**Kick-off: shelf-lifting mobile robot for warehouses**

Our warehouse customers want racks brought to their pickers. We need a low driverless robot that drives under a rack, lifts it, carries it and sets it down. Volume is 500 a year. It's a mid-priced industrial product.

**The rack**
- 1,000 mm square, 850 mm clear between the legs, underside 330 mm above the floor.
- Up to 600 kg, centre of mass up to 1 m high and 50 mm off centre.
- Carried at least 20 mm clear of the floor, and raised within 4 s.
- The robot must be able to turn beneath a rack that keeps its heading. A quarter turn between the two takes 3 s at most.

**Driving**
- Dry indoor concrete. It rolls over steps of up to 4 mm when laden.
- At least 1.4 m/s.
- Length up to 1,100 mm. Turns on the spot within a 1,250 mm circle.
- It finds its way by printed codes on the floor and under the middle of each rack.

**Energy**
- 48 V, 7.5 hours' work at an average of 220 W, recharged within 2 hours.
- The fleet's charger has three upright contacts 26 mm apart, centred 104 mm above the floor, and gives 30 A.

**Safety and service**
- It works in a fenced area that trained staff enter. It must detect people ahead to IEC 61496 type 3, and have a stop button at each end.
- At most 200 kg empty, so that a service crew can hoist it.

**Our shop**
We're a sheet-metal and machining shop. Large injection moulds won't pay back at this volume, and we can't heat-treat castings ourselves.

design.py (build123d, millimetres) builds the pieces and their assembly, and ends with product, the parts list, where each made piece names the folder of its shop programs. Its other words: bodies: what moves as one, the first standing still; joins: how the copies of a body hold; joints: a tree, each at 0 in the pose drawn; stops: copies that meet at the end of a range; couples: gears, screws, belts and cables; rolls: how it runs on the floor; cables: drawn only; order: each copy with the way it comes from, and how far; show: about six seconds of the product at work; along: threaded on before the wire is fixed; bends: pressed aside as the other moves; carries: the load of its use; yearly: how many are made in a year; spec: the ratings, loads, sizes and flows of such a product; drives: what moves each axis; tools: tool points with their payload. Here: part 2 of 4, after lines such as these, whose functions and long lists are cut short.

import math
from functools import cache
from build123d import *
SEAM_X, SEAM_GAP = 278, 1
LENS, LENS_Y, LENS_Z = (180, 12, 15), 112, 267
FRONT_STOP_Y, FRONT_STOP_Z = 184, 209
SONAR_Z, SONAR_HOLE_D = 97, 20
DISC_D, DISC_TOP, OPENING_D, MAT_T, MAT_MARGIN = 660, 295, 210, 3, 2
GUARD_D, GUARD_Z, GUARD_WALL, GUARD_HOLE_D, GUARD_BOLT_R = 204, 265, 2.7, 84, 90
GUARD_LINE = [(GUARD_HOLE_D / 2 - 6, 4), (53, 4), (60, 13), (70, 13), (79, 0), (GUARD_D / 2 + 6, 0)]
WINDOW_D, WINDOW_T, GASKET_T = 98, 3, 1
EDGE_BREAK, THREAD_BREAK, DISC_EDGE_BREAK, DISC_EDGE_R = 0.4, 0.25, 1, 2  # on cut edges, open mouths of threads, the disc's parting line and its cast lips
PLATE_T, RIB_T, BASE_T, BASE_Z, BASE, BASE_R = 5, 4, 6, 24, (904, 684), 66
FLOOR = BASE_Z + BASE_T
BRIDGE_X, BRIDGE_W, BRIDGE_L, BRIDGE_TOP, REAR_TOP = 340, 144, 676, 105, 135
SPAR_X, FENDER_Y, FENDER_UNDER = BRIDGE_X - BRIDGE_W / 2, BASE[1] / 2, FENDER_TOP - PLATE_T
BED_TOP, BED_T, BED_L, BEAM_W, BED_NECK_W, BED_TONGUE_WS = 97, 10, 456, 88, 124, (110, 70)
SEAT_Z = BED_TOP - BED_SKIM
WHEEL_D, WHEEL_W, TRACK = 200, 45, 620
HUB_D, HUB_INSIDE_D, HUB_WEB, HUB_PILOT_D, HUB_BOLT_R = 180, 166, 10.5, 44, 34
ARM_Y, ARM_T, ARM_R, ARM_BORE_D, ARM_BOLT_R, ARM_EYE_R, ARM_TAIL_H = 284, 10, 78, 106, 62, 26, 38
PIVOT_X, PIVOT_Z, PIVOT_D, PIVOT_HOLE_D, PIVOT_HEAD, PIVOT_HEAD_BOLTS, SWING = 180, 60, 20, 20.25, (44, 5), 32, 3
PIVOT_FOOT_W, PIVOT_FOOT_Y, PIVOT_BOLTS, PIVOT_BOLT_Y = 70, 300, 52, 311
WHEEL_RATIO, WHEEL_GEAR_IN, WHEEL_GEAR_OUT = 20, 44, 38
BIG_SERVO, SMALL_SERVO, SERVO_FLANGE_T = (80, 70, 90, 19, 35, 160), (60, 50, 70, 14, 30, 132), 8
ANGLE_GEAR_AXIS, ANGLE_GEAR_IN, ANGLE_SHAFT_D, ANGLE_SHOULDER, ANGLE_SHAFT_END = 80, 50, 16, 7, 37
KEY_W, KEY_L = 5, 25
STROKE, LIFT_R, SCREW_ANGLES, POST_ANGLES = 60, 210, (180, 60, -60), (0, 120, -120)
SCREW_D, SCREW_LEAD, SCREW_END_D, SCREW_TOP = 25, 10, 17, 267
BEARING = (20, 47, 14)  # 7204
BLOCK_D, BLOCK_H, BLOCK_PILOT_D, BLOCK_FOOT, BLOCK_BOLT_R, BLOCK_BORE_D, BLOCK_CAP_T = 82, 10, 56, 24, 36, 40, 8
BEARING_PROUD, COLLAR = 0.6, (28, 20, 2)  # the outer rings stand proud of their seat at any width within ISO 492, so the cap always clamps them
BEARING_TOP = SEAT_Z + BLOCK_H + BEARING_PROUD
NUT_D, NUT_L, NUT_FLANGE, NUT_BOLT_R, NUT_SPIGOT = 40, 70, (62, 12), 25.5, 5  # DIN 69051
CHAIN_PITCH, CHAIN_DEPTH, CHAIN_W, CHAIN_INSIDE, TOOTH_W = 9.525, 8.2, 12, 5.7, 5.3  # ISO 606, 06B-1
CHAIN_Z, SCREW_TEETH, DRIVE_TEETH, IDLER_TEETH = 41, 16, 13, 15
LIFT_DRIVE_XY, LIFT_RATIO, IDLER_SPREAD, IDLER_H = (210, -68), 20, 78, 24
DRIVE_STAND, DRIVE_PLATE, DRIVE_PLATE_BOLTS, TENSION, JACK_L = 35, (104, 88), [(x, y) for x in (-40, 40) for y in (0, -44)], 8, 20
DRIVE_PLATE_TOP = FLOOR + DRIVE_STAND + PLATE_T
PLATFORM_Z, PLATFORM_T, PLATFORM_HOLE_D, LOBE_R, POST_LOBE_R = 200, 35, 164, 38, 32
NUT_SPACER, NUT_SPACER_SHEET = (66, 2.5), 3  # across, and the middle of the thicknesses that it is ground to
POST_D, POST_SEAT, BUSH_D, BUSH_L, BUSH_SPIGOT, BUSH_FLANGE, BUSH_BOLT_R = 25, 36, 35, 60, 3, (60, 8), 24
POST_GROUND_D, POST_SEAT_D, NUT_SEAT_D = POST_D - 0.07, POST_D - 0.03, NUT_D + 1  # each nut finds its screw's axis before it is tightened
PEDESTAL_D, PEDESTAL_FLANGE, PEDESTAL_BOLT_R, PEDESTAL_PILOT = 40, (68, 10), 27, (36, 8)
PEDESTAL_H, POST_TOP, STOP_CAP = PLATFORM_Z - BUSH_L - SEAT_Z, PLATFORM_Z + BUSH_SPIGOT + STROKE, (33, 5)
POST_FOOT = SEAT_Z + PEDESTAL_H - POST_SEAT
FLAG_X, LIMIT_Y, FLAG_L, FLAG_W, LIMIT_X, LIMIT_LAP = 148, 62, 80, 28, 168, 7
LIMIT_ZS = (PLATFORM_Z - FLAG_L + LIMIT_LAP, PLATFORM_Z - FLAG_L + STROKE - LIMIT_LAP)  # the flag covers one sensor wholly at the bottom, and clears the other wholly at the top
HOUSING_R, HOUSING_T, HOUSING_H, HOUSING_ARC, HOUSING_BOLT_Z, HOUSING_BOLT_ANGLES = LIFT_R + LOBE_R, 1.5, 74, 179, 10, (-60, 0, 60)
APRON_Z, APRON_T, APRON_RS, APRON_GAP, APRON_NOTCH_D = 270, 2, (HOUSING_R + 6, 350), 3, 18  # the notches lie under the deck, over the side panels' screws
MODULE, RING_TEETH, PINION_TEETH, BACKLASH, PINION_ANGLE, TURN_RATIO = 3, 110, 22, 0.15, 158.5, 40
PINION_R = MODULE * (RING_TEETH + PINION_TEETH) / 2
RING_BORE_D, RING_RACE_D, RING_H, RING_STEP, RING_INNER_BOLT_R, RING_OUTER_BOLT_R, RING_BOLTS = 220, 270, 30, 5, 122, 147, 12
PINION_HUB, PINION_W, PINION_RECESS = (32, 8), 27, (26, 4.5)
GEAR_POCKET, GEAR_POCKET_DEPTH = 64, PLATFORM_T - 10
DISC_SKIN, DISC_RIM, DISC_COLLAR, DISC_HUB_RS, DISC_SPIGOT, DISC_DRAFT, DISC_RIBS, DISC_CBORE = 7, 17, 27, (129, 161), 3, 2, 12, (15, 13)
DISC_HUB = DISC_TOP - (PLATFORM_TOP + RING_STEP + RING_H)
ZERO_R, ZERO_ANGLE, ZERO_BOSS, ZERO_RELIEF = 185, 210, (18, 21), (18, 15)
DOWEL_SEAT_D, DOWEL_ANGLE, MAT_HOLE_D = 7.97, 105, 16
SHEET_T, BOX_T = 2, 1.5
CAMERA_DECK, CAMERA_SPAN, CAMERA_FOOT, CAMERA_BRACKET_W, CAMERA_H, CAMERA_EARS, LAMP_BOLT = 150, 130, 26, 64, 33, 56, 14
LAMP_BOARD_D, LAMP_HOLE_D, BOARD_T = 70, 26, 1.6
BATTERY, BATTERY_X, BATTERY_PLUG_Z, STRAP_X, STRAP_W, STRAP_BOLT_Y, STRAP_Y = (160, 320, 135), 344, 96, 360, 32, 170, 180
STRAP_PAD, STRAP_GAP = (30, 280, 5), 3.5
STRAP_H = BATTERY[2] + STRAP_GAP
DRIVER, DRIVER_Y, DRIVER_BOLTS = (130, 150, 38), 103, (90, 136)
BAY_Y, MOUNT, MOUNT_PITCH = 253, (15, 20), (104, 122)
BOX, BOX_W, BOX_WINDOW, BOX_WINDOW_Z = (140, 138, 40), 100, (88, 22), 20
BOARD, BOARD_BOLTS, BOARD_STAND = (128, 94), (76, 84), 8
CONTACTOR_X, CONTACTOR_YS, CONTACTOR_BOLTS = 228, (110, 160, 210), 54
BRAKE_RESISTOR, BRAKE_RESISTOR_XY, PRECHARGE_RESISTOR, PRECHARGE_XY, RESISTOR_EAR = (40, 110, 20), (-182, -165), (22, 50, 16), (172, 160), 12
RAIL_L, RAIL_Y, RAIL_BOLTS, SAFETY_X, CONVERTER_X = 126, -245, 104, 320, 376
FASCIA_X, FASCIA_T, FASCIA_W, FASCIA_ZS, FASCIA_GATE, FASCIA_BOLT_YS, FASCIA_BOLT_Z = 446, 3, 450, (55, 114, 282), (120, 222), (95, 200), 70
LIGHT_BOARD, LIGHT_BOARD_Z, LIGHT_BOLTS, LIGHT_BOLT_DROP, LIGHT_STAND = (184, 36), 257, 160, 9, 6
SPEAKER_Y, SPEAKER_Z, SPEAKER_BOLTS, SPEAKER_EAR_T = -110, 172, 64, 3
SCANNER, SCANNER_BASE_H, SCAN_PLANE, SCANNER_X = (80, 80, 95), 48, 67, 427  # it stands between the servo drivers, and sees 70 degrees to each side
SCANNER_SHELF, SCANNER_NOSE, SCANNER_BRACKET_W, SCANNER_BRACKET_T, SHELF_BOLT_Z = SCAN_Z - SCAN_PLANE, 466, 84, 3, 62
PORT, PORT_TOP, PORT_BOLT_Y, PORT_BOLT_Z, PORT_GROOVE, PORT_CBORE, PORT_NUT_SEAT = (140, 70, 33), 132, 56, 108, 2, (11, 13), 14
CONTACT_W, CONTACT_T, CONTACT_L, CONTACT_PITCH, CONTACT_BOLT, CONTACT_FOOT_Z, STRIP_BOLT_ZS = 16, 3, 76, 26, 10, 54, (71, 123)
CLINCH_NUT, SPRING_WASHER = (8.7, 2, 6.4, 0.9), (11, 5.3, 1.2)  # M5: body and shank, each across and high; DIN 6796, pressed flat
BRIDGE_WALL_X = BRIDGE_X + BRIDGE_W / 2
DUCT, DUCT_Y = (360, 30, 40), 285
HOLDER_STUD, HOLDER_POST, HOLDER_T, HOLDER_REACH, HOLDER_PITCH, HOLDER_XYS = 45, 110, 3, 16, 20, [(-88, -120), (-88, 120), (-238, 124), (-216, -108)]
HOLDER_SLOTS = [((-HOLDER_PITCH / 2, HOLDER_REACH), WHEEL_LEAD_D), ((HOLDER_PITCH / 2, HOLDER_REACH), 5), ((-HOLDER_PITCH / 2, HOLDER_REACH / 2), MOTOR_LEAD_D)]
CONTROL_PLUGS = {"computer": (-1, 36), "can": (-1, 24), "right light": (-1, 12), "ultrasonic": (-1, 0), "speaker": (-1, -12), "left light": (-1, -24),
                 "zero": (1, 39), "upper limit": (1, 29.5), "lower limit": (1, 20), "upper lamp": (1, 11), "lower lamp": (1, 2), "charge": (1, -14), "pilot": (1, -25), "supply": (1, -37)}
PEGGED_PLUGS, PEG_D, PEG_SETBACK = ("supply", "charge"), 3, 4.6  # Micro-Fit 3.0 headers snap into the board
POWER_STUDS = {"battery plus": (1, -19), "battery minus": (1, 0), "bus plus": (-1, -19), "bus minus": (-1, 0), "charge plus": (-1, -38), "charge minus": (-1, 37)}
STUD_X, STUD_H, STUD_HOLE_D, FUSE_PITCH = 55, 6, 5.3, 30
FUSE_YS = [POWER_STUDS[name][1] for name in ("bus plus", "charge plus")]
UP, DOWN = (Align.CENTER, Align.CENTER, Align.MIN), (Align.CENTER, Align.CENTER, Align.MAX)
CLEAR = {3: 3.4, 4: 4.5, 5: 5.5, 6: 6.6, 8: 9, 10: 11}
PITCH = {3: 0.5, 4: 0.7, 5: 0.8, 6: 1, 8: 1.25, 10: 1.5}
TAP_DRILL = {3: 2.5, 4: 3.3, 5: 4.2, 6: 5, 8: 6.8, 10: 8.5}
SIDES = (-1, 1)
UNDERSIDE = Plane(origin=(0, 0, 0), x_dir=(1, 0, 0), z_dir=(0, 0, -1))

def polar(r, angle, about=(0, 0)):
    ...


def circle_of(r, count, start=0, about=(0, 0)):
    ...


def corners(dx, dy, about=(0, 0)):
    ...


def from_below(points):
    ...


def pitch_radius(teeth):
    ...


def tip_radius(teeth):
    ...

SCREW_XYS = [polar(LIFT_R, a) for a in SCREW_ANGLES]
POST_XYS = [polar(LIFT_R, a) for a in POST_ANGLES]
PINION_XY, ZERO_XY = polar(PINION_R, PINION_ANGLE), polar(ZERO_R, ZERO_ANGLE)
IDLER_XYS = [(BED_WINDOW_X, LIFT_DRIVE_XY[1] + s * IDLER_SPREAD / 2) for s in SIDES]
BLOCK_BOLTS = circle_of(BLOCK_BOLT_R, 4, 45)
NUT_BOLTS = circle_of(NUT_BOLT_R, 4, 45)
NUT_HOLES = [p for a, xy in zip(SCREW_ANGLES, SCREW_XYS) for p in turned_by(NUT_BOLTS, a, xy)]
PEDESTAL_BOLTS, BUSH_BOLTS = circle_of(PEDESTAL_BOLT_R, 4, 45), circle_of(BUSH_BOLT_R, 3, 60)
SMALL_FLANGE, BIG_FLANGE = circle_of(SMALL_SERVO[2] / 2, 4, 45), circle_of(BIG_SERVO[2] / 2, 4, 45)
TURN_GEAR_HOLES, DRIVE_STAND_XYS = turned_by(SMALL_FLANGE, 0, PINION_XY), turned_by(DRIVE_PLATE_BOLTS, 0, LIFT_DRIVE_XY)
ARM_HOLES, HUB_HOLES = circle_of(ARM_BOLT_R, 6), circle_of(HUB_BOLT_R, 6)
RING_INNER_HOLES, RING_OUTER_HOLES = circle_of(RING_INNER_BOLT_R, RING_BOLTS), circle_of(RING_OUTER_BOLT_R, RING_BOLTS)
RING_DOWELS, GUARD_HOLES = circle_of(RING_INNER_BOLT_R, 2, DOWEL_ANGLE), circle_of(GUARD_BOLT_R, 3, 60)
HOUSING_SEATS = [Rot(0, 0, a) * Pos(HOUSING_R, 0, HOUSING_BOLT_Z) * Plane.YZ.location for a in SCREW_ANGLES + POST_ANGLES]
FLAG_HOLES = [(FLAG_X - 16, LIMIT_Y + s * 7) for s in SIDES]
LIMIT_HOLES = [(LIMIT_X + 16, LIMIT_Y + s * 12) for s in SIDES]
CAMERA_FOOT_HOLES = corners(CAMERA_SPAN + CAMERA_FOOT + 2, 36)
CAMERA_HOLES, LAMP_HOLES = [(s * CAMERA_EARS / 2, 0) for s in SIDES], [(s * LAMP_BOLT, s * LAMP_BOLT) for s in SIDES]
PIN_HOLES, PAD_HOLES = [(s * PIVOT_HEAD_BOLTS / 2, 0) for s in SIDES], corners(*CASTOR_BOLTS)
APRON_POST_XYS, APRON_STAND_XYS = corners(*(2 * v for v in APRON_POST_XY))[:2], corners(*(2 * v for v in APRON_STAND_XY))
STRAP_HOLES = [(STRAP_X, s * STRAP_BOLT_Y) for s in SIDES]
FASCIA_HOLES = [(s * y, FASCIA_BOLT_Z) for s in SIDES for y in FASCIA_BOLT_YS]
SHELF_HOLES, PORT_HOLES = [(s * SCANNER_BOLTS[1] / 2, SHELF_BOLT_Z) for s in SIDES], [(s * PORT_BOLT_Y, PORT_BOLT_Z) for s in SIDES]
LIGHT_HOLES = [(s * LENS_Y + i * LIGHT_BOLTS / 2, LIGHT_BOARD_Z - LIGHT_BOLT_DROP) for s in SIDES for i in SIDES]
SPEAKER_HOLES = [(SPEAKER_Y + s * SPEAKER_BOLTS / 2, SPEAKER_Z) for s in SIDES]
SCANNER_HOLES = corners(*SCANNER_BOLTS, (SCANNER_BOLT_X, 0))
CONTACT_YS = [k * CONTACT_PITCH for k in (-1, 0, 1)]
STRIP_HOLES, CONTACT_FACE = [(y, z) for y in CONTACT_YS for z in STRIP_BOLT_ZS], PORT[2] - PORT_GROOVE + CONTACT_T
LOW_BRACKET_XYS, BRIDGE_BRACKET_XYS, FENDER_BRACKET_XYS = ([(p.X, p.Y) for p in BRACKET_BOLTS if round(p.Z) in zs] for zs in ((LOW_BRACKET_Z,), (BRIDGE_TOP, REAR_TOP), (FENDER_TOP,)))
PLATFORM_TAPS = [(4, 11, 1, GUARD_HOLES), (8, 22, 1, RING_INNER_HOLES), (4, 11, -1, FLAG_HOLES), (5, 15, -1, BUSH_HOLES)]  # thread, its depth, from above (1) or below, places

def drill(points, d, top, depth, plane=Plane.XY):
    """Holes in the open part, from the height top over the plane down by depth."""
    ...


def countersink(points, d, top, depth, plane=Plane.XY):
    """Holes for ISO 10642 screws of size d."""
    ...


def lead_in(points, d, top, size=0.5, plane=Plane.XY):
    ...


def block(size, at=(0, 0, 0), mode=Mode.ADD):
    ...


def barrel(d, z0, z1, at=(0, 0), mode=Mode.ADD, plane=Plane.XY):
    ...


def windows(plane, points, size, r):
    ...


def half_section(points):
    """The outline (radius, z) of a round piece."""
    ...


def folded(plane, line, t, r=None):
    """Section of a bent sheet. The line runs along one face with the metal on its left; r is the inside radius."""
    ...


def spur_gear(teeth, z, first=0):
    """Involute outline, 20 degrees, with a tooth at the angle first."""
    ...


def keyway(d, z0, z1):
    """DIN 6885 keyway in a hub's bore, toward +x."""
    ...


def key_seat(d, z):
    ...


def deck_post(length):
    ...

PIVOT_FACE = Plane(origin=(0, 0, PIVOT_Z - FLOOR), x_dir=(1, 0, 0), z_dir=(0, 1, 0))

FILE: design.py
def make_pivot_bracket():
    with BuildPart() as part:
        extrude(folded(Plane.YZ, [(PIVOT_FOOT_Y - FENDER_Y, 0), (0, 0), (0, PIVOT_Z - FLOOR + 24)], PLATE_T), PIVOT_FOOT_W / 2, both=True)
        chamfer(part.edges().filter_by(Axis.Y).group_by(Axis.Z)[-1], 16)
        drill([(0, 0)], PIVOT_HOLE_D, 0, PLATE_T, PIVOT_FACE)
        drill(PIN_HOLES, 5, 0, PLATE_T, PIVOT_FACE)
        drill([(s * PIVOT_BOLTS / 2, PIVOT_BOLT_Y - FENDER_Y) for s in SIDES], CLEAR[6], PLATE_T, PLATE_T)
    return part.part


def buffer(d, height, stud):
    with BuildPart() as part:
        barrel(d, 0, height)
        barrel(stud, -PLATE_T, 0)
    return part.part


HUB_OUTSIDE = [(HUB_D / 2, 0), (HUB_D / 2, WHEEL_W)]
HUB_INSIDE = [(HUB_INSIDE_D / 2 + 1, 0), (HUB_INSIDE_D / 2, 1), (HUB_INSIDE_D / 2, WHEEL_W - HUB_WEB - 4), (HUB_INSIDE_D / 2 - 4, WHEEL_W - HUB_WEB),
              (HUB_PILOT_D / 2 + 1, WHEEL_W - HUB_WEB), (HUB_PILOT_D / 2, WHEEL_W - HUB_WEB + 1), (HUB_PILOT_D / 2, WHEEL_W)]


def make_wheel_hub():
    with BuildPart() as part:
        revolve(half_section(HUB_OUTSIDE + HUB_INSIDE[::-1]), Axis.Z)
        drill(HUB_HOLES, CLEAR[8], WHEEL_W, HUB_WEB)
    return part.part


def make_tyre():
    with BuildPart() as part:
        barrel(WHEEL_D, 0, WHEEL_W)
        fillet(part.edges().filter_by(GeomType.CIRCLE), 4)
        barrel(HUB_D, 0, WHEEL_W, mode=Mode.SUBTRACT)
    return part.part


def make_wheel_gearbox():
    with BuildPart() as part:
        barrel(ARM_BORE_D - 0.05, -WHEEL_GEAR_IN, 0)
        barrel(140, 0, 14)
        barrel(120, 14, 30)
        for d, z0, z1 in ((BIG_SERVO[1], -WHEEL_GEAR_IN, 4 - WHEEL_GEAR_IN), (38.1, -WHEEL_GEAR_IN, 0), (14.1, 0, 14), (90.1, 14, 30)):
            barrel(d, z0, z1, mode=Mode.SUBTRACT)
        drill(ARM_HOLES, 8, 14, 14)
        drill(BIG_FLANGE, 5, 16 - WHEEL_GEAR_IN, 16)
    return part.part


def make_wheel_sun():
    with BuildPart() as part:
        barrel(38, 5 - WHEEL_GEAR_IN, 0)
        barrel(14, 0, 13.5)
        barrel(BIG_SERVO[3], -WHEEL_GEAR_IN, BIG_SERVO[4] - WHEEL_GEAR_IN, mode=Mode.SUBTRACT)
        keyway(BIG_SERVO[3], -WHEEL_GEAR_IN, BIG_SERVO[4] - WHEEL_GEAR_IN)
    return part.part


def make_wheel_carrier():
    with BuildPart() as part:
        barrel(90, 14, 31)
        barrel(100, 31, WHEEL_GEAR_OUT)
        barrel(HUB_PILOT_D - 0.04, WHEEL_GEAR_OUT, WHEEL_GEAR_OUT + 6)
        drill(HUB_HOLES, 8, WHEEL_GEAR_OUT, 18)
    return part.part


def servo_sockets(frame):
    """Where the motor lead and the encoder lead leave a servo, toward its +y."""
    return [(0, frame[0] / 2 + 14, 62 - frame[5]), (0, frame[0] / 2 + 14, 16 - frame[5])]


def servo(frame):
    """Flange, stator, brake and encoder cap in a row behind z = 0."""
    size, pilot, circle, shaft, _, length = frame
    holes = circle_of(circle / 2, 4, 45)
    with BuildPart() as part:
        extrude(windows(Plane.XY, [(0, 0)], (size, size), 7), -SERVO_FLANGE_T)
        for z0, z1, less in ((SERVO_FLANGE_T, length - 72, 0), (length - 72, length - 70, 3), (length - 70, length - 32, 0), (length - 32, length, 4)):
            with BuildSketch(Plane.XY.offset(-z0)):
                Rectangle(size - less, size - less)
                Rectangle(circle - 12 - less, circle - 12 - less, rotation=45, mode=Mode.INTERSECT)
            extrude(amount=z0 - z1)
        barrel(pilot - 0.04, 0, 3)
        for x, y, z in servo_sockets(frame):
            block((20, 18, 18), (x, y - 9, z - 9))
        barrel(shaft + 0.1, 20 - length, 3, mode=Mode.SUBTRACT)
        barrel(0.55 * size + 1, 76 - length, -14, mode=Mode.SUBTRACT)
        drill(holes, CLEAR[5], 0, SERVO_FLANGE_T)
    return part.part


def rotor(frame):
    size, _, _, shaft, reach, length = frame
    with BuildPart() as part:
        barrel(shaft, 20 - length, reach)
        barrel(0.55 * size, 76 - length, -14)
        block((4, KEY_W - 0.04, reach - 10), (shaft / 2, 0, 8))
    return part.part


def make_wheel_servo():
    return servo(BIG_SERVO)


def make_wheel_rotor():
    return rotor(BIG_SERVO)


@cache
def make_small_servo():
    return servo(SMALL_SERVO)


@cache
def make_small_rotor():
    return rotor(SMALL_SERVO)


# Right-angle gearbox: the output points to +z, the motor lies toward +x
ANGLE_INPUT = Plane(origin=(ANGLE_GEAR_IN, 0, -ANGLE_GEAR_AXIS), x_dir=(0, 1, 0), z_dir=(-1, 0, 0))
ANGLE_KEY_Z = (ANGLE_SHOULDER + ANGLE_SHAFT_END) / 2


@cache
def make_angle_gearbox():
    size = SMALL_SERVO[0]
    with BuildPart() as part:
        extrude(windows(Plane.XY, [(0, 0)], (size, size), 4), -16)
        barrel(size - 2, size / 2 - ANGLE_GEAR_AXIS, -16)
        block((size, size, size), (0, 0, -ANGLE_GEAR_AXIS - size / 2))
        extrude(windows(ANGLE_INPUT, [(0, 0)], (size, size), 4), ANGLE_GEAR_IN - size / 2)
        barrel(SMALL_SERVO[1] - 0.04, 0, 5)
        barrel(20.1, -ANGLE_GEAR_AXIS - 10, 5, mode=Mode.SUBTRACT)
        barrel(SMALL_SERVO[1], 0, 4, mode=Mode.SUBTRACT, plane=ANGLE_INPUT)
        barrel(28.1, 0, ANGLE_GEAR_IN - 11, mode=Mode.SUBTRACT, plane=ANGLE_INPUT)
        barrel(12.2, 0, ANGLE_GEAR_IN, mode=Mode.SUBTRACT, plane=ANGLE_INPUT)
        drill(SMALL_FLANGE, 5, 0, 14)
        drill(SMALL_FLANGE, 5, 16, 16, ANGLE_INPUT)
    return part.part


@cache
def make_angle_input():
    with BuildPart() as part:
        barrel(28, 5, ANGLE_GEAR_IN - 11)
        barrel(12, ANGLE_GEAR_IN - 11, ANGLE_GEAR_IN - 7.2)
        barrel(SMALL_SERVO[3], 5, SMALL_SERVO[4], mode=Mode.SUBTRACT)
        keyway(SMALL_SERVO[3], 5, SMALL_SERVO[4])
    return part.part


@cache
def make_angle_output():
    with BuildPart() as part:
        barrel(20, 7 - ANGLE_GEAR_AXIS, ANGLE_SHOULDER)
        barrel(14, -ANGLE_GEAR_AXIS - 10, 7 - ANGLE_GEAR_AXIS)
        barrel(ANGLE_SHAFT_D - 0.02, ANGLE_SHOULDER, ANGLE_SHAFT_END)
        extrude(key_seat(ANGLE_SHAFT_D, ANGLE_KEY_Z), KEY_W, mode=Mode.SUBTRACT)
        drill([(0, 0)], 5, ANGLE_SHAFT_END, 14)
    return part.part


def make_key():
    with BuildPart() as part:
        extrude(key_seat(6, 0), KEY_W)
    return part.part


# Lift
BEARING_Z, LOCKNUT_H = BEARING_TOP - 2 * BEARING[2], 10
SPROCKET_Z, SET_SCREW_Z = CHAIN_Z - TOOTH_W / 2, 55
SCREW_KEY_Z = (SPROCKET_Z + BEARING_Z - LOCKNUT_H - 1) / 2


def make_ball_screw():
    """Its origin is on the floor; the ball track isn't drawn"""
    with BuildPart() as part:
        barrel(SCREW_END_D - 0.02, SPROCKET_Z - 1, BEARING_Z - LOCKNUT_H - 1)
        barrel(BEARING[0], BEARING_Z - LOCKNUT_H - 1, BEARING_TOP + COLLAR[2])
        barrel(SCREW_D, BEARING_TOP + COLLAR[2], SCREW_TOP)
        chamfer(part.edges().group_by(Axis.Z)[0] + part.edges().group_by(Axis.Z)[-1], 1)
        extrude(key_seat(SCREW_END_D, SCREW_KEY_Z), KEY_W, mode=Mode.SUBTRACT)
    return part.part


def make_ball_nut():
    """Ordered with four holes of its flange tapped M6, so that it is screwed on from above."""
    with BuildPart() as part:
        barrel(NUT_D - 0.03, -NUT_L, NUT_SPIGOT)
        barrel(NUT_FLANGE[0], -NUT_FLANGE[1], 0)
        block((NUT_FLANGE[0], 48, 2 * NUT_L), (0, 0, -NUT_L), Mode.INTERSECT)
        barrel(SCREW_D + 0.1, -NUT_L, NUT_SPIGOT, mode=Mode.SUBTRACT)
        drill(NUT_BOLTS, 6, 0, NUT_FLANGE[1])
    return part.part


def nut_spacer(t):
    """Its holes for the screws open into the bore."""
    with BuildPart() as part:
        with BuildSketch():
            Circle(NUT_SPACER[0] / 2)
            Circle(NUT_SEAT_D / 2, mode=Mode.SUBTRACT)
            with PolarLocations(0, len(NUT_BOLTS), 45):
                SlotCenterPoint((0, 0), (NUT_BOLT_R, 0), CLEAR[6], mode=Mode.SUBTRACT)
        extrude(amount=t)
    return part.part


def make_nut_spacer():
    """It levels the platform: each of the three is ground to suit its nut, between 2.1 and 2.9 thick."""
    return nut_spacer(NUT_SPACER[1])


def make_bearing_inner():
    r, w = BEARING[0] / 2, BEARING[2]
    with BuildPart() as part:
        revolve(half_section([(r, 0), (14.5, 0), (14.5, 3), (18, 5), (18, w - 5), (14.5, w - 3), (14.5, w), (r, w)]), Axis.Z)
    return part.part


def make_bearing_outer():
    r, w = BEARING[1] / 2, BEARING[2]
    half = [(18.05, 5), (14.55, 2.95), (14.55, 1), (19.5, 1), (19.5, 0), (r, 0)]
    with BuildPart() as part:
        revolve(half_section(half + [(x, w - z) for x, z in half[::-1]]), Axis.Z)
    return part.part


def make_locknut():
    with BuildPart() as part:
        barrel(32, 0, LOCKNUT_H)
        with PolarLocations(16, 4):
            Box(4, 4, LOCKNUT_H, align=UP, mode=Mode.SUBTRACT)
        barrel(BEARING[0], 0, LOCKNUT_H, mode=Mode.SUBTRACT)
    return part.part


# Bearing block: z = 0 on the bed. The pilot is 24 long; the sprocket passes its seat from above.
BLOCK_SEAT = BEARING_Z - SEAT_Z
BLOCK_OUTSIDE = [(BLOCK_PILOT_D / 2 - 1.02, -BLOCK_FOOT), (BLOCK_PILOT_D / 2 - 0.02, 1 - BLOCK_FOOT), (BLOCK_PILOT_D / 2 - 0.02, 0), (BLOCK_D / 2, 0), (BLOCK_D / 2, BLOCK_H)]
BLOCK_INSIDE = [(BEARING[1] / 2 + 0.5, BLOCK_H), (BEARING[1] / 2, BLOCK_H - 0.5), (BEARING[1] / 2, BLOCK_SEAT), (BLOCK_BORE_D / 2, BLOCK_SEAT), (BLOCK_BORE_D / 2, -BLOCK_FOOT)]


def make_bearing_block():
    with BuildPart() as part:
        revolve(half_section(BLOCK_OUTSIDE + BLOCK_INSIDE), Axis.Z)
        drill(BLOCK_BOLTS, CLEAR[5], BLOCK_H, BLOCK_H)
    return part.part


def make_bearing_cap():
    with BuildPart() as part:
        extrude(windows(Plane.XY, [(0, 0)], (70, 70), 8), BLOCK_CAP_T)
        drill([(0, 0)], BLOCK_BORE_D, BLOCK_CAP_T, BLOCK_CAP_T)
        drill(BLOCK_BOLTS, 5.8, BLOCK_CAP_T, BLOCK_CAP_T)
    return part.part


def sprocket_teeth(teeth):
    with BuildSketch(Plane.XY.offset(SPROCKET_Z)) as sketch:
        Circle(tip_radius(teeth))
        with PolarLocations(pitch_radius(teeth) + 0.6, teeth):
            Circle(3.8, mode=Mode.SUBTRACT)
    return sketch.sketch


def hub_radius(teeth):
    return round(pitch_radius(teeth)) - 5


def sprocket(teeth, bore, top):
    """Its origin is on the floor."""
    with BuildPart() as part:
        extrude(sprocket_teeth(teeth), TOOTH_W)
        barrel(2 * hub_radius(teeth), SPROCKET_Z, top)
        barrel(bore, FLOOR, top, mode=Mode.SUBTRACT)
        keyway(bore, FLOOR, top)
        drill([(0, SET_SCREW_Z)], 5, hub_radius(teeth), hub_radius(teeth), Plane.YZ)
    return part.part


def make_screw_sprocket():
    return sprocket(SCREW_TEETH, SCREW_END_D, BEARING_Z - LOCKNUT_H - 1)


def make_drive_sprocket():
    return sprocket(DRIVE_TEETH, ANGLE_SHAFT_D, DRIVE_PLATE_TOP - ANGLE_SHOULDER)


# Anticlockwise along the chain: place, teeth, and 1 inside the loop or -1 outside it
CHAIN_WHEELS = [(SCREW_XYS[0], SCREW_TEETH, 1), (SCREW_XYS[2], SCREW_TEETH, 1), (IDLER_XYS[0], IDLER_TEETH, -1),
                (LIFT_DRIVE_XY, DRIVE_TEETH, 1), (IDLER_XYS[1], IDLER_TEETH, -1), (SCREW_XYS[1], SCREW_TEETH, 1)]


def chain_loop(grow):
    """The chain's pitch line, moved outward by grow."""
    wheels = [(xy, side * pitch_radius(teeth) + grow) for xy, teeth, side in CHAIN_WHEELS]
    runs = []
    for (a, ra), (b, rb) in zip(wheels, wheels[1:] + wheels[:1]):
        normal = math.degrees(math.atan2(b[1] - a[1], b[0] - a[0]) - math.acos((ra - rb) / math.dist(a, b)))
        runs.append((polar(ra, normal, a), polar(rb, normal, b)))
    with BuildSketch() as sketch:
        with BuildLine():
            for (start, end), following in zip(runs, runs[1:] + runs[:1]):
                run = Line(start, end)
                TangentArc(end, following[0], tangent=run % 1)
        make_face()
    return sketch.sketch


def make_chain():
    with BuildPart() as part:
        extrude(chain_loop(CHAIN_DEPTH / 2), CHAIN_W / 2, both=True)
        extrude(chain_loop(-CHAIN_DEPTH / 2), CHAIN_W / 2, both=True, mode=Mode.SUBTRACT)
        for xy, teeth, _ in CHAIN_WHEELS:
            barrel(2 * tip_radius(teeth), -CHAIN_INSIDE / 2, CHAIN_INSIDE / 2, xy, Mode.SUBTRACT)
    return part.part


def make_idler_axle():
    low, high = CHAIN_Z - FLOOR - 6.2, CHAIN_Z - FLOOR + 6.2
    with BuildPart() as part:
        revolve(half_section([(4.1, 0), (11, 0), (11, low), (7.5, low), (7.5, high), (9, high), (9, IDLER_H), (4.1, IDLER_H)]), Axis.Z)
    return part.part


def make_idler_sprocket():
    with BuildPart() as part:
        extrude(sprocket_teeth(IDLER_TEETH), TOOTH_W)
        barrel(2 * hub_radius(IDLER_TEETH), CHAIN_Z - 6, CHAIN_Z + 6)
        barrel(15.1, CHAIN_Z - 6, CHAIN_Z + 6, mode=Mode.SUBTRACT)
    return part.part


def make_drive_plate():
    with BuildPart() as part:
        with BuildSketch():
            with Locations((0, -12)):
                RectangleRounded(*DRIVE_PLATE, 8)
            with Locations(*DRIVE_PLATE_BOLTS):
                SlotCenterToCenter(TENSION, CLEAR[6], mode=Mode.SUBTRACT)
        extrude(amount=PLATE_T)
        drill([(0, 0)], SMALL_SERVO[1] + 0.2, PLATE_T, PLATE_T)
        drill(SMALL_FLANGE, CLEAR[5], PLATE_T, PLATE_T)
    return part.part


PEDESTAL_FOOT = [(PEDESTAL_PILOT[0] / 2 - 1.02, -PEDESTAL_PILOT[1]), (PEDESTAL_PILOT[0] / 2 - 0.02, 1 - PEDESTAL_PILOT[1]), (PEDESTAL_PILOT[0] / 2 - 0.02, 0)]
PEDESTAL_OUTSIDE = [(PEDESTAL_FLANGE[0] / 2 - 0.5, 0), (PEDESTAL_FLANGE[0] / 2, 0.5), (PEDESTAL_FLANGE[0] / 2, PEDESTAL_FLANGE[1] - 0.5), (PEDESTAL_FLANGE[0] / 2 - 0.5, PEDESTAL_FLANGE[1]),
                    (PEDESTAL_D / 2 + 1, PEDESTAL_FLANGE[1]), (PEDESTAL_D / 2, PEDESTAL_FLANGE[1] + 1), (PEDESTAL_D / 2, PEDESTAL_H - 1), (PEDESTAL_D / 2 - 1, PEDESTAL_H)]


def make_pedestal():
    with BuildPart() as part:
        revolve(half_section([(0, -PEDESTAL_PILOT[1]), *PEDESTAL_FOOT, *PEDESTAL_OUTSIDE, (0, PEDESTAL_H)]), Axis.Z)
        drill([(0, 0)], POST_SEAT_D, PEDESTAL_H, POST_SEAT)
        lead_in([(0, 0)], POST_SEAT_D, PEDESTAL_H, 1)
        drill([(0, 0)], CLEAR[8], PEDESTAL_H, PEDESTAL_H + PEDESTAL_PILOT[1])
        drill(PEDESTAL_BOLTS, CLEAR[6], PEDESTAL_FLANGE[1], PEDESTAL_FLANGE[1])
    return part.part


def make_guide_post():
    length = POST_TOP - POST_FOOT
    with BuildPart() as part:
        barrel(POST_GROUND_D, 0, length)
        chamfer(part.edges().filter_by(GeomType.CIRCLE), 1)
        barrel(8, 0, 22, mode=Mode.SUBTRACT)
        barrel(6.8, 0, 28, mode=Mode.SUBTRACT)
        drill([(0, 0)], 5, length, 14)
        drill([(0, 0)], 4.2, length, 18)
    return part.part


def make_stop_cap():
    with BuildPart() as part:
        barrel(STOP_CAP[0], 0, STOP_CAP[1])
        countersink([(0, 0)], 5, STOP_CAP[1], STOP_CAP[1])
    return part.part


def make_guide_bush():
    with BuildPart() as part:
        barrel(BUSH_D - 0.03, -BUSH_L, BUSH_SPIGOT)
        barrel(BUSH_FLANGE[0], -BUSH_FLANGE[1], 0)
        barrel(POST_D + 0.04, -BUSH_L, BUSH_SPIGOT, mode=Mode.SUBTRACT)
        drill(BUSH_BOLTS, CLEAR[5], 0, BUSH_FLANGE[1])
    return part.part


def platform_outline():
    lobes = [(HOUSING_R - POST_LOBE_R, a, POST_LOBE_R) for a in POST_ANGLES] + [(PINION_R, PINION_ANGLE, 50), (ZERO_R, ZERO_ANGLE, 18)]
    with BuildSketch() as sketch:
        Polygon(*SCREW_XYS[::-1], align=None)
        offset(amount=LOBE_R)
        for r, angle, end in lobes:
            with Locations(Rot(0, 0, angle)):
                SlotCenterPoint((r / 2, 0), (r, 0), 2 * end)
        offset(amount=10)
        offset(amount=-10)
    return sketch.sketch


GEAR_POCKET_OUTLINE = windows(Plane.XY, [PINION_XY], (GEAR_POCKET, GEAR_POCKET), 6)
PLATFORM_SEATS = {NUT_SEAT_D: SCREW_XYS, BUSH_D: POST_XYS, SMALL_SERVO[1]: [PINION_XY]}


def make_platform():
    below = Plane(origin=(0, 0, 0), x_dir=(1, 0, 0), z_dir=(0, 0, -1))
    with BuildPart() as part:
        extrude(platform_outline(), PLATFORM_T)
        extrude(GEAR_POCKET_OUTLINE, GEAR_POCKET_DEPTH, mode=Mode.SUBTRACT)
        for d, points in PLATFORM_SEATS.items():
            drill(points, d, PLATFORM_T, PLATFORM_T)
            lead_in([(x, -y) for x, y in points], d, -GEAR_POCKET_DEPTH if PINION_XY in points else 0, plane=below)
        for d, depth, side, points in PLATFORM_TAPS:
            for size, deep in ((d, depth), (TAP_DRILL[d], depth + 3 * PITCH[d])):
                drill(points, size, PLATFORM_T if side > 0 else deep, deep)
        drill([ZERO_XY], ZERO_RELIEF[0], ZERO_RELIEF[1], ZERO_RELIEF[1])
        for d, points in ((PLATFORM_HOLE_D, [(0, 0)]), (CLEAR[6], NUT_HOLES), (CLEAR[5], TURN_GEAR_HOLES), (DOWEL_SEAT_D, RING_DOWELS), (12, [ZERO_XY])):
            drill(points, d, PLATFORM_T, PLATFORM_T)
        for seat in HOUSING_SEATS:
            drill([(0, 0)], 4, 0, 11, Plane(seat))
            drill([(0, 0)], 3.3, 0, 14, Plane(seat))
    return part.part


def make_lift_housing():
    """One half of the drum that shuts in gears and screw ends when the disc is raised"""
    with BuildPart() as part:
        with BuildSketch(Plane.XZ.rotated((0, 0, -HOUSING_ARC / 2))):
            with Locations((HOUSING_R, 0)):
                Rectangle(HOUSING_T, HOUSING_H, align=(Align.MIN, Align.MIN))
        revolve(axis=Axis.Z, revolution_arc=HOUSING_ARC)
        for angle in HOUSING_BOLT_ANGLES:
            drill([(0, HOUSING_BOLT_Z)], CLEAR[4], HOUSING_R + 2 * HOUSING_T, 3 * HOUSING_T, Plane.YZ.rotated((0, 0, angle)))
    return part.part

def make_apron():
    """One half of the floor under the disc: it closes the chassis from the drum to under the deck, and the battery's case fills its notch"""
    with BuildPart() as part:
        with BuildSketch() as plan:
            Circle(APRON_RS[1])
            Circle(APRON_RS[0], mode=Mode.SUBTRACT)
            with Locations((BATTERY_X, 0)):
                Rectangle(BATTERY[0] + APRON_GAP, BATTERY[1] + 2 * APRON_GAP, mode=Mode.SUBTRACT)
            with Locations(*FENDER_BRACKET_XYS):
                Circle(APRON_NOTCH_D / 2, mode=Mode.SUBTRACT)
            split(bisect_by=Plane.XZ.offset(-SEAM_GAP / 2), keep=Keep.BOTTOM)
            fillet(plan.vertices(), 2)
        extrude(amount=APRON_T)
        drill([p for p in APRON_POST_XYS + APRON_STAND_XYS if p[1] > 0], CLEAR[4], APRON_T, APRON_T)
    return part.part


def make_apron_post():
    return deck_post(APRON_Z - BRIDGE_TOP)


def make_flag():
    with BuildPart() as part:
        extrude(folded(Plane.XZ, [(0, -FLAG_L), (0, 0), (-24, 0)], SHEET_T), FLAG_W / 2, both=True)
        drill([(x - FLAG_X, y - LIMIT_Y) for x, y in FLAG_HOLES], CLEAR[4], 0, SHEET_T)
    return part.part


def make_limit_bracket():
    with BuildPart() as part:
        extrude(folded(Plane.XZ, [(0, LIMIT_ZS[1] - FLOOR + 14), (0, 0), (26, 0)], SHEET_T), 20, both=True)
        drill([(x - LIMIT_X, y - LIMIT_Y) for x, y in LIMIT_HOLES], CLEAR[5], SHEET_T, SHEET_T)
        drill([(0, z - FLOOR) for z in LIMIT_ZS], 12.3, SHEET_T, SHEET_T, Plane.YZ)
    return part.part


def barrel_sensor(d, length):
    """Its sensing face is at z = 0."""
    with BuildPart() as part:
        barrel(d, -length, 0)
        barrel(6, -length - 5, -length)
    return part.part


# Turntable
def make_ring_inner():
    race = RING_RACE_D / 2
    with BuildPart() as part:
        revolve(half_section([(RING_BORE_D / 2, 0), (race - 0.5, 0), (race - 0.5, 12), (race + 4, 17), (race - 0.5, 22), (race - 0.5, RING_H), (RING_BORE_D / 2, RING_H)]), Axis.Z)
        drill(RING_INNER_HOLES, CLEAR[8], RING_H, RING_H)
        drill(RING_INNER_HOLES, 14.5, RING_H, 9)
        drill(RING_DOWELS, 8.02, 12, 12)
    return part.part


def make_ring_gear():
    race, top = RING_RACE_D / 2, RING_STEP + RING_H
    with BuildPart() as part:
        barrel(MODULE * (RING_TEETH - 3), RING_STEP, top)
        extrude(spur_gear(RING_TEETH, RING_STEP + 2, PINION_ANGLE + 180 / RING_TEETH), RING_H - 5, dir=(0, 0, 1))
        revolve(half_section([(0, 0), (race, 0), (race, 12.5), (race + 4.05, 17), (race, 21.5), (race, top), (0, top)]), Axis.Z, mode=Mode.SUBTRACT)
        drill(RING_OUTER_HOLES, 8, top, 22)
    return part.part


PINION_H = PINION_HUB[1] + PINION_W


def make_pinion():
    with BuildPart() as part:
        barrel(PINION_HUB[0], 0, PINION_HUB[1])
        extrude(spur_gear(PINION_TEETH, PINION_HUB[1]), PINION_W, dir=(0, 0, 1))
        drill([(0, 0)], PINION_RECESS[0], PINION_H, PINION_RECESS[1])
        drill([(0, 0)], ANGLE_SHAFT_D, PINION_H, PINION_H)
        lead_in([(0, 0)], ANGLE_SHAFT_D, 0, plane=Plane(origin=(0, 0, 0), z_dir=(0, 0, -1)))
        keyway(ANGLE_SHAFT_D, 0, PINION_H)
    return part.part


ZERO_BOSS_XY = polar(ZERO_R, -ZERO_ANGLE)


def disc_casting(hub_height, boss_height):
    """The disc face down, as it is poured: skin, rim, hub ring, collar, ribs and the boss of the zero mark.
    The pattern's wax fillets at the ribs' ends and round the boss aren't drawn"""
    lean = lambda h: h * math.tan(math.radians(DISC_DRAFT))
    rim, collar, (inner, outer) = DISC_D / 2, OPENING_D / 2, DISC_HUB_RS
    with BuildPart() as rib:
        with BuildSketch(Plane.YZ.offset(collar + 4)) as tee:
            with Locations((0, DISC_SKIN - 2)):
                Trapezoid(7, 19, 90 - DISC_DRAFT, align=(Align.CENTER, Align.MIN))
                Rectangle(16, 1.9, align=(Align.CENTER, Align.MIN))
            fillet([v for v in tee.vertices() if abs(v.X) < 4 and v.Y < DISC_SKIN], 3)
        extrude(amount=rim - collar - 8)
        split(bisect_by=Plane((outer + 4, 0, 24), z_dir=(12, 0, 160)), keep=Keep.BOTTOM)
    with BuildPart() as part:
        with BuildSketch(Plane.XZ) as section:
            Polygon((collar, 0), (rim, 0), (rim - lean(DISC_RIM), DISC_RIM), (rim - 7, DISC_RIM), (rim - 7 - lean(DISC_RIM - DISC_SKIN), DISC_SKIN),
                    (outer, DISC_SKIN), (outer - lean(hub_height - DISC_SKIN), hub_height), (inner + lean(hub_height - DISC_SKIN), hub_height), (inner, DISC_SKIN),
                    (collar + 8, DISC_SKIN), (collar + 8 - lean(DISC_COLLAR - DISC_SKIN), DISC_COLLAR), (collar + lean(DISC_COLLAR), DISC_COLLAR), align=None)
            fillet([v for v in section.vertices() if abs(v.Y - DISC_SKIN) < 0.01], 4)
            fillet([v for v in section.vertices() if round(v.Y, 2) in (DISC_RIM, DISC_COLLAR)], DISC_EDGE_R)
        revolve(axis=Axis.Z)
        with PolarLocations(0, DISC_RIBS, 180 / DISC_RIBS):
            add(rib.part)
        with Locations((*ZERO_BOSS_XY, 1)):
            Cone(ZERO_BOSS[0] / 2 + lean(ZERO_BOSS[1] - 1), ZERO_BOSS[0] / 2 - lean(boss_height - ZERO_BOSS[1]), boss_height - 1, align=UP)
    return part.part


DISC_SPIGOT_D = RING_RACE_D - 0.1


def make_disc():
    """The casting is heat-treated to T6 before it is machined, so that its ribs carry a rack that bears on the rim."""
    with BuildPart() as part:
        add(disc_casting(DISC_HUB + DISC_SPIGOT, ZERO_BOSS[1]))
        chamfer(part.faces().sort_by(Axis.Z)[0].edges(), DISC_EDGE_BREAK)
        r, top = DISC_SPIGOT_D / 2, DISC_HUB + DISC_SPIGOT
        revolve(half_section([(r, DISC_HUB), (DISC_HUB_RS[1], DISC_HUB), (DISC_HUB_RS[1], top), (r - 0.5, top), (r, top - 0.5)]), Axis.Z, mode=Mode.SUBTRACT)
        drill(RING_OUTER_HOLES, CLEAR[8], DISC_HUB, DISC_HUB)
        drill(RING_OUTER_HOLES, DISC_CBORE[0], DISC_CBORE[1], DISC_CBORE[1])
        lead_in(from_below(RING_OUTER_HOLES), DISC_CBORE[0], 0, EDGE_BREAK, UNDERSIDE)
        drill([ZERO_BOSS_XY], 6, ZERO_BOSS[1], 12)
        drill([ZERO_BOSS_XY], 5, ZERO_BOSS[1], 16)
    return part.part


def flat_ring(outside, inside, t):
    with BuildPart() as part:
        barrel(outside, 0, t)
        barrel(inside, 0, t, mode=Mode.SUBTRACT)
    return part.part


def make_mat():
    with BuildPart() as part:
        barrel(DISC_D - 2 * MAT_MARGIN, 0, MAT_T)
        drill([(0, 0)], OPENING_D + 2 * MAT_MARGIN, MAT_T, MAT_T)
        drill(RING_OUTER_HOLES, MAT_HOLE_D, MAT_T, MAT_T)  # the disc's screws come out through these
    return part.part


def make_guard():
    with BuildPart() as part:
        revolve(folded(Plane.XZ, GUARD_LINE, GUARD_WALL, 4), Axis.Z)
        barrel(GUARD_D, 0, 20, mode=Mode.INTERSECT)
        drill([(0, 0)], GUARD_HOLE_D, 20, 20)
        drill(GUARD_HOLES, CLEAR[4], 20, 20)
    return part.part


def make_gasket():
    """Double-sided foam tape: it bonds the window, and is not squeezed."""
    return flat_ring(WINDOW_D, GUARD_HOLE_D + 1, GASKET_T)


def make_window():
    with BuildPart() as part:
        barrel(WINDOW_D, 0, WINDOW_T)
    return part.part


# Cameras
def make_camera_bracket():
    half, height = CAMERA_SPAN / 2, CAMERA_DECK - BED_TOP
    side = [(half + CAMERA_FOOT, SHEET_T), (half, SHEET_T), (half, height)]
    with BuildPart() as part:
        extrude(folded(Plane.XZ, side + [(-x, z) for x, z in side[::-1]], SHEET_T), CAMERA_BRACKET_W / 2, both=True)
        drill(CAMERA_FOOT_HOLES, CLEAR[5], SHEET_T, SHEET_T)
        drill(CAMERA_HOLES, CLEAR[4], height, SHEET_T)
    return part.part


def make_camera():
    with BuildPart() as part:
        extrude(windows(Plane.XY, [(0, 0)], (CAMERA_EARS + 12, 40), 4), 3)
        extrude(windows(Plane.XY, [(0, 0)], (40, 40), 3), CAMERA_H)
        barrel(24, CAMERA_H, CAMERA_H + 20)
        drill([(0, 0)], 18, CAMERA_H + 20, 2)
        block((14, 6, 10), (0, 23, 12))
        drill(CAMERA_HOLES, CLEAR[4], 3, 3)
        drill(LAMP_HOLES, 3, CAMERA_H, 8)
    return part.part


def make_lamp_board():
    with BuildPart() as part:
        barrel(LAMP_BOARD_D, 0, BOARD_T)
        drill([(0, 0)], LAMP_HOLE_D, BOARD_T, BOARD_T)
        drill(LAMP_HOLES, 3.2, BOARD_T, BOARD_T)
    return part.part


# Battery and charging port
def make_battery():
    with BuildPart() as part:
        extrude(windows(Plane.XY, [(0, 0)], BATTERY[:2], 6), BATTERY[2])
        fillet(part.edges().group_by(Axis.Z)[0] + part.edges().group_by(Axis.Z)[-1], 3)
        block((36, 16, 18), (-42, BATTERY[1] / 2 + 8, BATTERY_PLUG_Z - 9))
        block((30, 8, 14), (52, BATTERY[1] / 2 + 4, BATTERY_PLUG_Z - 7))
        handle = [(BATTERY[0] / 2, -50), (BATTERY[0] / 2 + 26, -50), (BATTERY[0] / 2 + 26, 50), (BATTERY[0] / 2, 50)]
        extrude(folded(Plane.XY.offset(BATTERY[2] / 2), handle, 4, 8), 16, dir=(0, 0, 1))
    return part.part


def make_battery_tray():
    """With the strap's two screws out, it slides rearward over the charging port, battery and all."""
    half = BATTERY[0] / 2 + SHEET_T + 0.5
    with BuildPart() as part:
        extrude(folded(Plane.XZ, [(-half, 26), (-half, 0), (half, 0), (half, 26)], SHEET_T), BATTERY[1] / 2, both=True)
        block((STRAP_W, 2 * STRAP_Y, SHEET_T), (STRAP_X - BATTERY_X, 0, 0))
        drill([(x - BATTERY_X, y) for x, y in STRAP_HOLES], CLEAR[6], SHEET_T, SHEET_T)
    return part.part


def make_battery_strap():
    side = [(-STRAP_Y, 0), (-BATTERY[1] / 2 - 0.5, 0), (-BATTERY[1] / 2 - 0.5, STRAP_H)]
    with BuildPart() as part:
        extrude(folded(Plane.YZ, side + [(-y, z) for y, z in side[::-1]], SHEET_T), STRAP_W / 2, both=True)
        drill([(0, y) for _, y in STRAP_HOLES], CLEAR[6], SHEET_T, SHEET_T)
    return part.part


def make_strap_pad():
    """The strap squeezes it by 30 per cent, which takes up the tolerance of the bends."""
    with BuildPart() as part:
        block(STRAP_PAD, (0, 0, -STRAP_PAD[2]))
    return part.part


def make_contact_block():
    """It lies on its back, its upper edge at y = 0. The charger presses the contacts into its grooves; their nuts lie deep in its back, clear of the bridge."""
    _, height, depth = PORT
    port_holes, strip_holes = ([(y, PORT_TOP - z) for y, z in holes] for holes in (PORT_HOLES, STRIP_HOLES))
    with BuildPart() as part:
        block(PORT, (0, height / 2, 0))
        for y in CONTACT_YS:
            block((CONTACT_W + 0.4, height, PORT_GROOVE), (y, height / 2, depth - PORT_GROOVE), Mode.SUBTRACT)
        drill(port_holes, CLEAR[6], depth, depth)
        drill(port_holes, PORT_CBORE[0], depth, PORT_CBORE[1])
        drill(strip_holes, CLEAR[3], depth, depth)
        drill(strip_holes, PORT_CBORE[0], PORT_NUT_SEAT, PORT_NUT_SEAT)
    return part.part


STRIP_SEATS = [(0, CONTACT_FOOT_Z - z) for z in STRIP_BOLT_ZS]


def make_charging_contact():
    """Its foot stands free under the block. A screw and a spring washer clamp the lug to it, into a clinch nut: the joint is all metal."""
    face = CONTACT_FACE - CONTACT_T
    with BuildPart() as part:
        extrude(folded(Plane.XZ, [(1, 0), (face, 0), (face, -CONTACT_L)], CONTACT_T), CONTACT_W / 2, both=True)
        drill([(CONTACT_BOLT, 0)], CLINCH_NUT[2], CONTACT_T, CONTACT_T)
        countersink(STRIP_SEATS, 3, CONTACT_FACE, CONTACT_T, Plane.YZ)
    return part.part


LUG_L, LUG_AXIS = 22, 4


def make_lug():
    """A ring lug: its barrel points to -x."""
    with BuildPart() as part:
        with BuildSketch():
            SlotCenterPoint((-4, 0), (0, 0), 10)
        extrude(amount=1)
        barrel(2 * LUG_AXIS - 1, -LUG_L, -8, (0, LUG_AXIS), plane=Plane.YZ)
        drill([(0, 0)], 5.3, 1, 1)
    return part.part


# Boxes and units
def make_box_base():
    length, width, height = BOX
    with BuildPart() as part:
        extrude(folded(Plane.XZ, [(-length / 2, height), (-length / 2, 0), (length / 2, 0), (length / 2, height)], BOX_T), BOX_W / 2, both=True)
        extrude(windows(Plane.XY, [(0, 0)], (length - 14, width), 5), BOX_T)
        extrude(windows(Plane.YZ, [(0, BOX_WINDOW_Z)], BOX_WINDOW, 4), length, both=True, mode=Mode.SUBTRACT)
        drill(corners(*MOUNT_PITCH), CLEAR[5], BOX_T, BOX_T)
        drill(corners(*BOARD_BOLTS), 4.2, BOX_T, BOX_T)
    return part.part


def make_box_lid():
    length, width, height = BOX
    side = [(-width / 2, 0), (-BOX_W / 2 - 0.5, 0), (-BOX_W / 2 - 0.5, height)]
    with BuildPart() as part:
        extrude(folded(Plane.YZ, side + [(-y, z) for y, z in side[::-1]], BOX_T), length / 2, both=True)
        drill(corners(*MOUNT_PITCH), CLEAR[5], BOX_T, BOX_T)
    return part.part


def box_board():
    with BuildPart() as part:
        extrude(windows(Plane.XY, [(0, 0)], BOARD, 3), BOARD_T)
        drill(corners(*BOARD_BOLTS), 3.2, BOARD_T, BOARD_T)
    return part.part


def make_control_board():
    with BuildPart() as part:
        add(box_board())
        drill([(edge * (BOARD[0] / 2 - PEG_SETBACK), y) for edge, y in (CONTROL_PLUGS[name] for name in PEGGED_PLUGS)], PEG_D, BOARD_T, BOARD_T)
    return part.part


def make_power_board():
    with BuildPart() as part:
        add(box_board())
        drill([(edge * STUD_X, y) for edge, y in POWER_STUDS.values()] + [(s * FUSE_PITCH / 2, y) for y in FUSE_YS for s in SIDES], STUD_HOLE_D, BOARD_T, BOARD_T)
    return part.part


def make_light_board():
    with BuildPart() as part:
        extrude(windows(Plane.XY, [(0, 0)], LIGHT_BOARD, 2), BOARD_T)
        drill([(s * LIGHT_BOLTS / 2, -LIGHT_BOLT_DROP) for s in SIDES], 3.2, BOARD_T, BOARD_T)
    return part.part


def make_rubber_mount():
    with BuildPart() as part:
        barrel(MOUNT[0], 0, MOUNT[1])
        barrel(5, -PLATE_T, 0)
        drill([(0, 0)], 5, MOUNT[1], 8)
    return part.part


DRIVER_SOCKETS = {"motor a": (45, -45), "encoder a": (45, -15), "encoder b": (45, 15), "motor b": (45, 45), "plus in": (0, 45), "minus in": (0, 25),
                  "plus out": (0, -25), "minus out": (0, -45), "can in": (-45, -15), "can out": (-45, 15), "logic": (-45, 45), "safe": (-45, -45), "chopper": (0, 0)}
SOCKET_H = 10


def make_driver():
    length, width, height = DRIVER
    with BuildPart() as part:
        extrude(windows(Plane.XY, [(0, 0)], (length - 8, width), 4), 4)
        extrude(windows(Plane.XY, [(0, 0)], (length - 8, width - 28), 4), height)
        for xy in DRIVER_SOCKETS.values():
            block((14, 16, SOCKET_H), (*xy, height))
        drill(corners(*DRIVER_BOLTS), CLEAR[5], 4, 4)
    return part.part


COMPUTER, ANTENNA_XYS, COMPUTER_SOCKET_YS = (128, 100, 48), [(s * 50, 38) for s in SIDES], (-40, -22, -4, 30)


def make_computer():
    with BuildPart() as part:
        extrude(windows(Plane.XY, [(0, 0)], (COMPUTER[0], BOX[1]), 4), 2 * BOX_T)
        block(COMPUTER)
        with Locations((0, 0, COMPUTER[2])):
            with GridLocations(8, 1, 10, 1):
                Box(5, COMPUTER[1], 10, align=DOWN, mode=Mode.SUBTRACT)
        for y in COMPUTER_SOCKET_YS:
            block((6, 16, 12), (COMPUTER[0] / 2 + 3, y, 19))
        drill(ANTENNA_XYS, 6, COMPUTER[2], 6)
        drill(corners(*MOUNT_PITCH), CLEAR[5], 2 * BOX_T, 2 * BOX_T)
    return part.part


def make_antenna():
    with BuildPart() as part:
        revolve(half_section([(0, -5), (3, -5), (3, 0), (5, 0), (5, 20), (3.5, 76), (0, 78)]), Axis.Z)
    return part.part


CONTACTOR_H, CONTACTOR_STUD = 68, 11


def make_contactor():
    with BuildPart() as part:
        with BuildSketch():
            SlotOverall(CONTACTOR_BOLTS + 14, 16)
        extrude(amount=5)
        barrel(42, 0, CONTACTOR_H - 10)
        block((3, 30, 12), (0, 0, CONTACTOR_H - 10))
        for s in SIDES:
            barrel(10, CONTACTOR_H - 10, CONTACTOR_H, (s * CONTACTOR_STUD, 0))
        for s in SIDES:
            block((10, 12, 8), (-22, s * 12, 32))
        drill([(s * CONTACTOR_BOLTS / 2, 0) for s in SIDES], CLEAR[5], 5, 5)
    return part.part


def resistor(size):
    """Wire-wound, in an aluminium case with an ear at each end; the base plate takes its heat."""
    width, length, height = size
    with BuildPart() as part:
        extrude(windows(Plane.XY, [(0, 0)], (width, length + 2 * RESISTOR_EAR), 3), 2)
        block(size)
        drill([(0, s * (length + RESISTOR_EAR) / 2) for s in SIDES], CLEAR[4], 2, 2)
    return part.part


def make_rail():
    """EN 60715, 35 x 7.5."""
    side = [(-17.5, 6.5), (-13.5, 6.5), (-13.5, 0)]
    with BuildPart() as part:
        extrude(folded(Plane.YZ, side + [(-y, z) for y, z in side[::-1]], 1, 0.5), RAIL_L / 2, both=True)
        drill([(s * RAIL_BOLTS / 2, 0) for s in SIDES], CLEAR[5], 1, 1)
    return part.part


SAFETY, CONVERTER = (68, 100, 100), (36, 100, 90)


def rail_module(size):
    """A case that clips over the rail, with terminal strips on its top."""
    with BuildPart() as part:
        block(size, (0, 0, 3))
        block((size[0], 35.2, 1), (0, 0, 6.5), Mode.SUBTRACT)
        block((size[0], 32, 4), (0, 0, 3), Mode.SUBTRACT)
        for s in SIDES:
            block((size[0] - 2, 26, 6), (0, s * 32, size[2] + 3))
    return part.part


def make_safety_controller():
    return rail_module(SAFETY)


def make_converter():
    return rail_module(CONVERTER)


def make_fascia():
    """It carries the lamps and the speaker; its origin is on the floor, under the bridge's wall."""
    step, (foot, ledge, top) = BRIDGE_WALL_X - FASCIA_X, FASCIA_ZS
    face = Plane.YZ.offset(step + FASCIA_T)
    with BuildPart() as part:
        extrude(folded(Plane.XZ, [(0, foot), (0, ledge), (step + FASCIA_T, ledge), (step + FASCIA_T, top)], FASCIA_T), FASCIA_W / 2, both=True)
        extrude(windows(Plane.YZ, [(0, 0)], (FASCIA_GATE[0], 2 * FASCIA_GATE[1]), 10), step, mode=Mode.SUBTRACT)
        drill(FASCIA_HOLES, CLEAR[5], 0, FASCIA_T, Plane.YZ)
        for points, d in ((LIGHT_HOLES, 4.2), (SPEAKER_HOLES, CLEAR[4]), ([(SPEAKER_Y, SPEAKER_Z)], 44), ([(FRONT_STOP_Y, FRONT_STOP_Z)], 40)):
            drill(points, d, 0, FASCIA_T, face)
        extrude(windows(face, [(s * LENS_Y, LIGHT_BOARD_Z - 39) for s in SIDES], (60, 22), 10), -FASCIA_T, mode=Mode.SUBTRACT)
    return part.part


def make_scanner_bracket():
    nose, t = BRIDGE_WALL_X - SCANNER_NOSE, SCANNER_BRACKET_T
    with BuildPart() as part:
        extrude(folded(Plane.XZ, [(0, SHELF_BOLT_Z - 10), (0, SCANNER_SHELF), (nose, SCANNER_SHELF), (nose, SONAR_Z - 17)], t), SCANNER_BRACKET_W / 2, both=True)
        drill(SHELF_HOLES, CLEAR[5], 0, t, Plane.YZ)
        drill([(0, SONAR_Z)], 18.3, nose + t, t, Plane.YZ)
        drill([(BRIDGE_WALL_X - SCANNER_X + x, y) for x, y in SCANNER_HOLES], CLEAR[5], SCANNER_SHELF, t)
    return part.part


def make_scanner():
    """A square base, the conical window and its cap; the lead leaves at the rear."""
    r, height = SCANNER[0] / 2 - 2, SCANNER[2]
    with BuildPart() as part:
        extrude(windows(Plane.XY, [(0, 0)], SCANNER[:2], 8), SCANNER_BASE_H)
        revolve(half_section([(0, SCANNER_BASE_H), (r - 7, SCANNER_BASE_H), (r - 1, height - 10), (r, height - 10), (r, height - 2), (r - 2, height), (0, height)]), Axis.Z)
        block((8, 16, 16), (SCANNER[0] / 2 + 4, 0, 12))
        drill(SCANNER_HOLES, 5, 10, 10)
    return part.part


def make_speaker():
    with BuildPart() as part:
        with BuildSketch():
            SlotOverall(SPEAKER_BOLTS + 12, 14)
        extrude(amount=SPEAKER_EAR_T)
        revolve(half_section([(0, 0), (26, 0), (26, 8), (14, 18), (14, 22), (0, 22)]), Axis.Z)
        revolve(half_section([(0, 0), (21, 0), (6, 9), (0, 9)]), Axis.Z, mode=Mode.SUBTRACT)
        drill([(s * SPEAKER_BOLTS / 2, 0) for s in SIDES], CLEAR[4], SPEAKER_EAR_T, SPEAKER_EAR_T)
    return part.part


BUTTON_BARREL, BUTTON_DEPTH = 14, 37
BUTTON_BODY = [(0, -BUTTON_DEPTH), (10, -BUTTON_DEPTH), (10, -BUTTON_BARREL), (11, -BUTTON_BARREL), (11, 0)]


@cache
def make_stop_button():
    r, height = 20, 24
    with BuildPart() as part:
        revolve(half_section([*BUTTON_BODY, (15, 0), (15, 7), (10, 8), (10, height - 12), (r, height - 10), (r, height - 4), (r - 5, height - 1), (0, height)]), Axis.Z)
    return part.part


def make_push_button():
    with BuildPart() as part:
        revolve(half_section([*BUTTON_BODY, (14.5, 0), (13.5, 3), (10.5, 3), (10.5, 2), (0, 2)]), Axis.Z)
    return part.part


def make_button_nut():
    with BuildPart() as part:
        barrel(29, -8, 0)
        with PolarLocations(15.5, 12):
            Cylinder(2, 8, align=DOWN, mode=Mode.SUBTRACT)
        drill([(0, 0)], 22, 0, 8)
    return part.part


def make_duct():
    length, width, height = DUCT
    with BuildPart() as part:
        block(DUCT)
        block((length, width - 3, height - 3), (0, 0, 1.5), Mode.SUBTRACT)
        with Locations((0, 0, 10)):
            with GridLocations(20, 1, length // 20 - 1, 1):
                Box(4, width, height - 15, align=UP, mode=Mode.SUBTRACT)
    return part.part


def make_lead_holder():
    """A motor lead and an encoder or sensor lead snap into it where their free loops end."""
    with BuildPart() as part:
        with BuildSketch():
            with Locations((0, HOLDER_REACH / 2 - 1)):
                RectangleRounded(HOLDER_PITCH + 16, HOLDER_REACH + 14, 3)
            for seat, d in HOLDER_SLOTS:
                with Locations(seat):
                    Circle(d / 2, mode=Mode.SUBTRACT)
                    Rectangle(d - 1.5, 8, align=(Align.CENTER, Align.MIN), mode=Mode.SUBTRACT)
            Circle(CLEAR[5] / 2, mode=Mode.SUBTRACT)
        extrude(amount=HOLDER_T)
    return part.part


SWITCH_DEPTH = 26
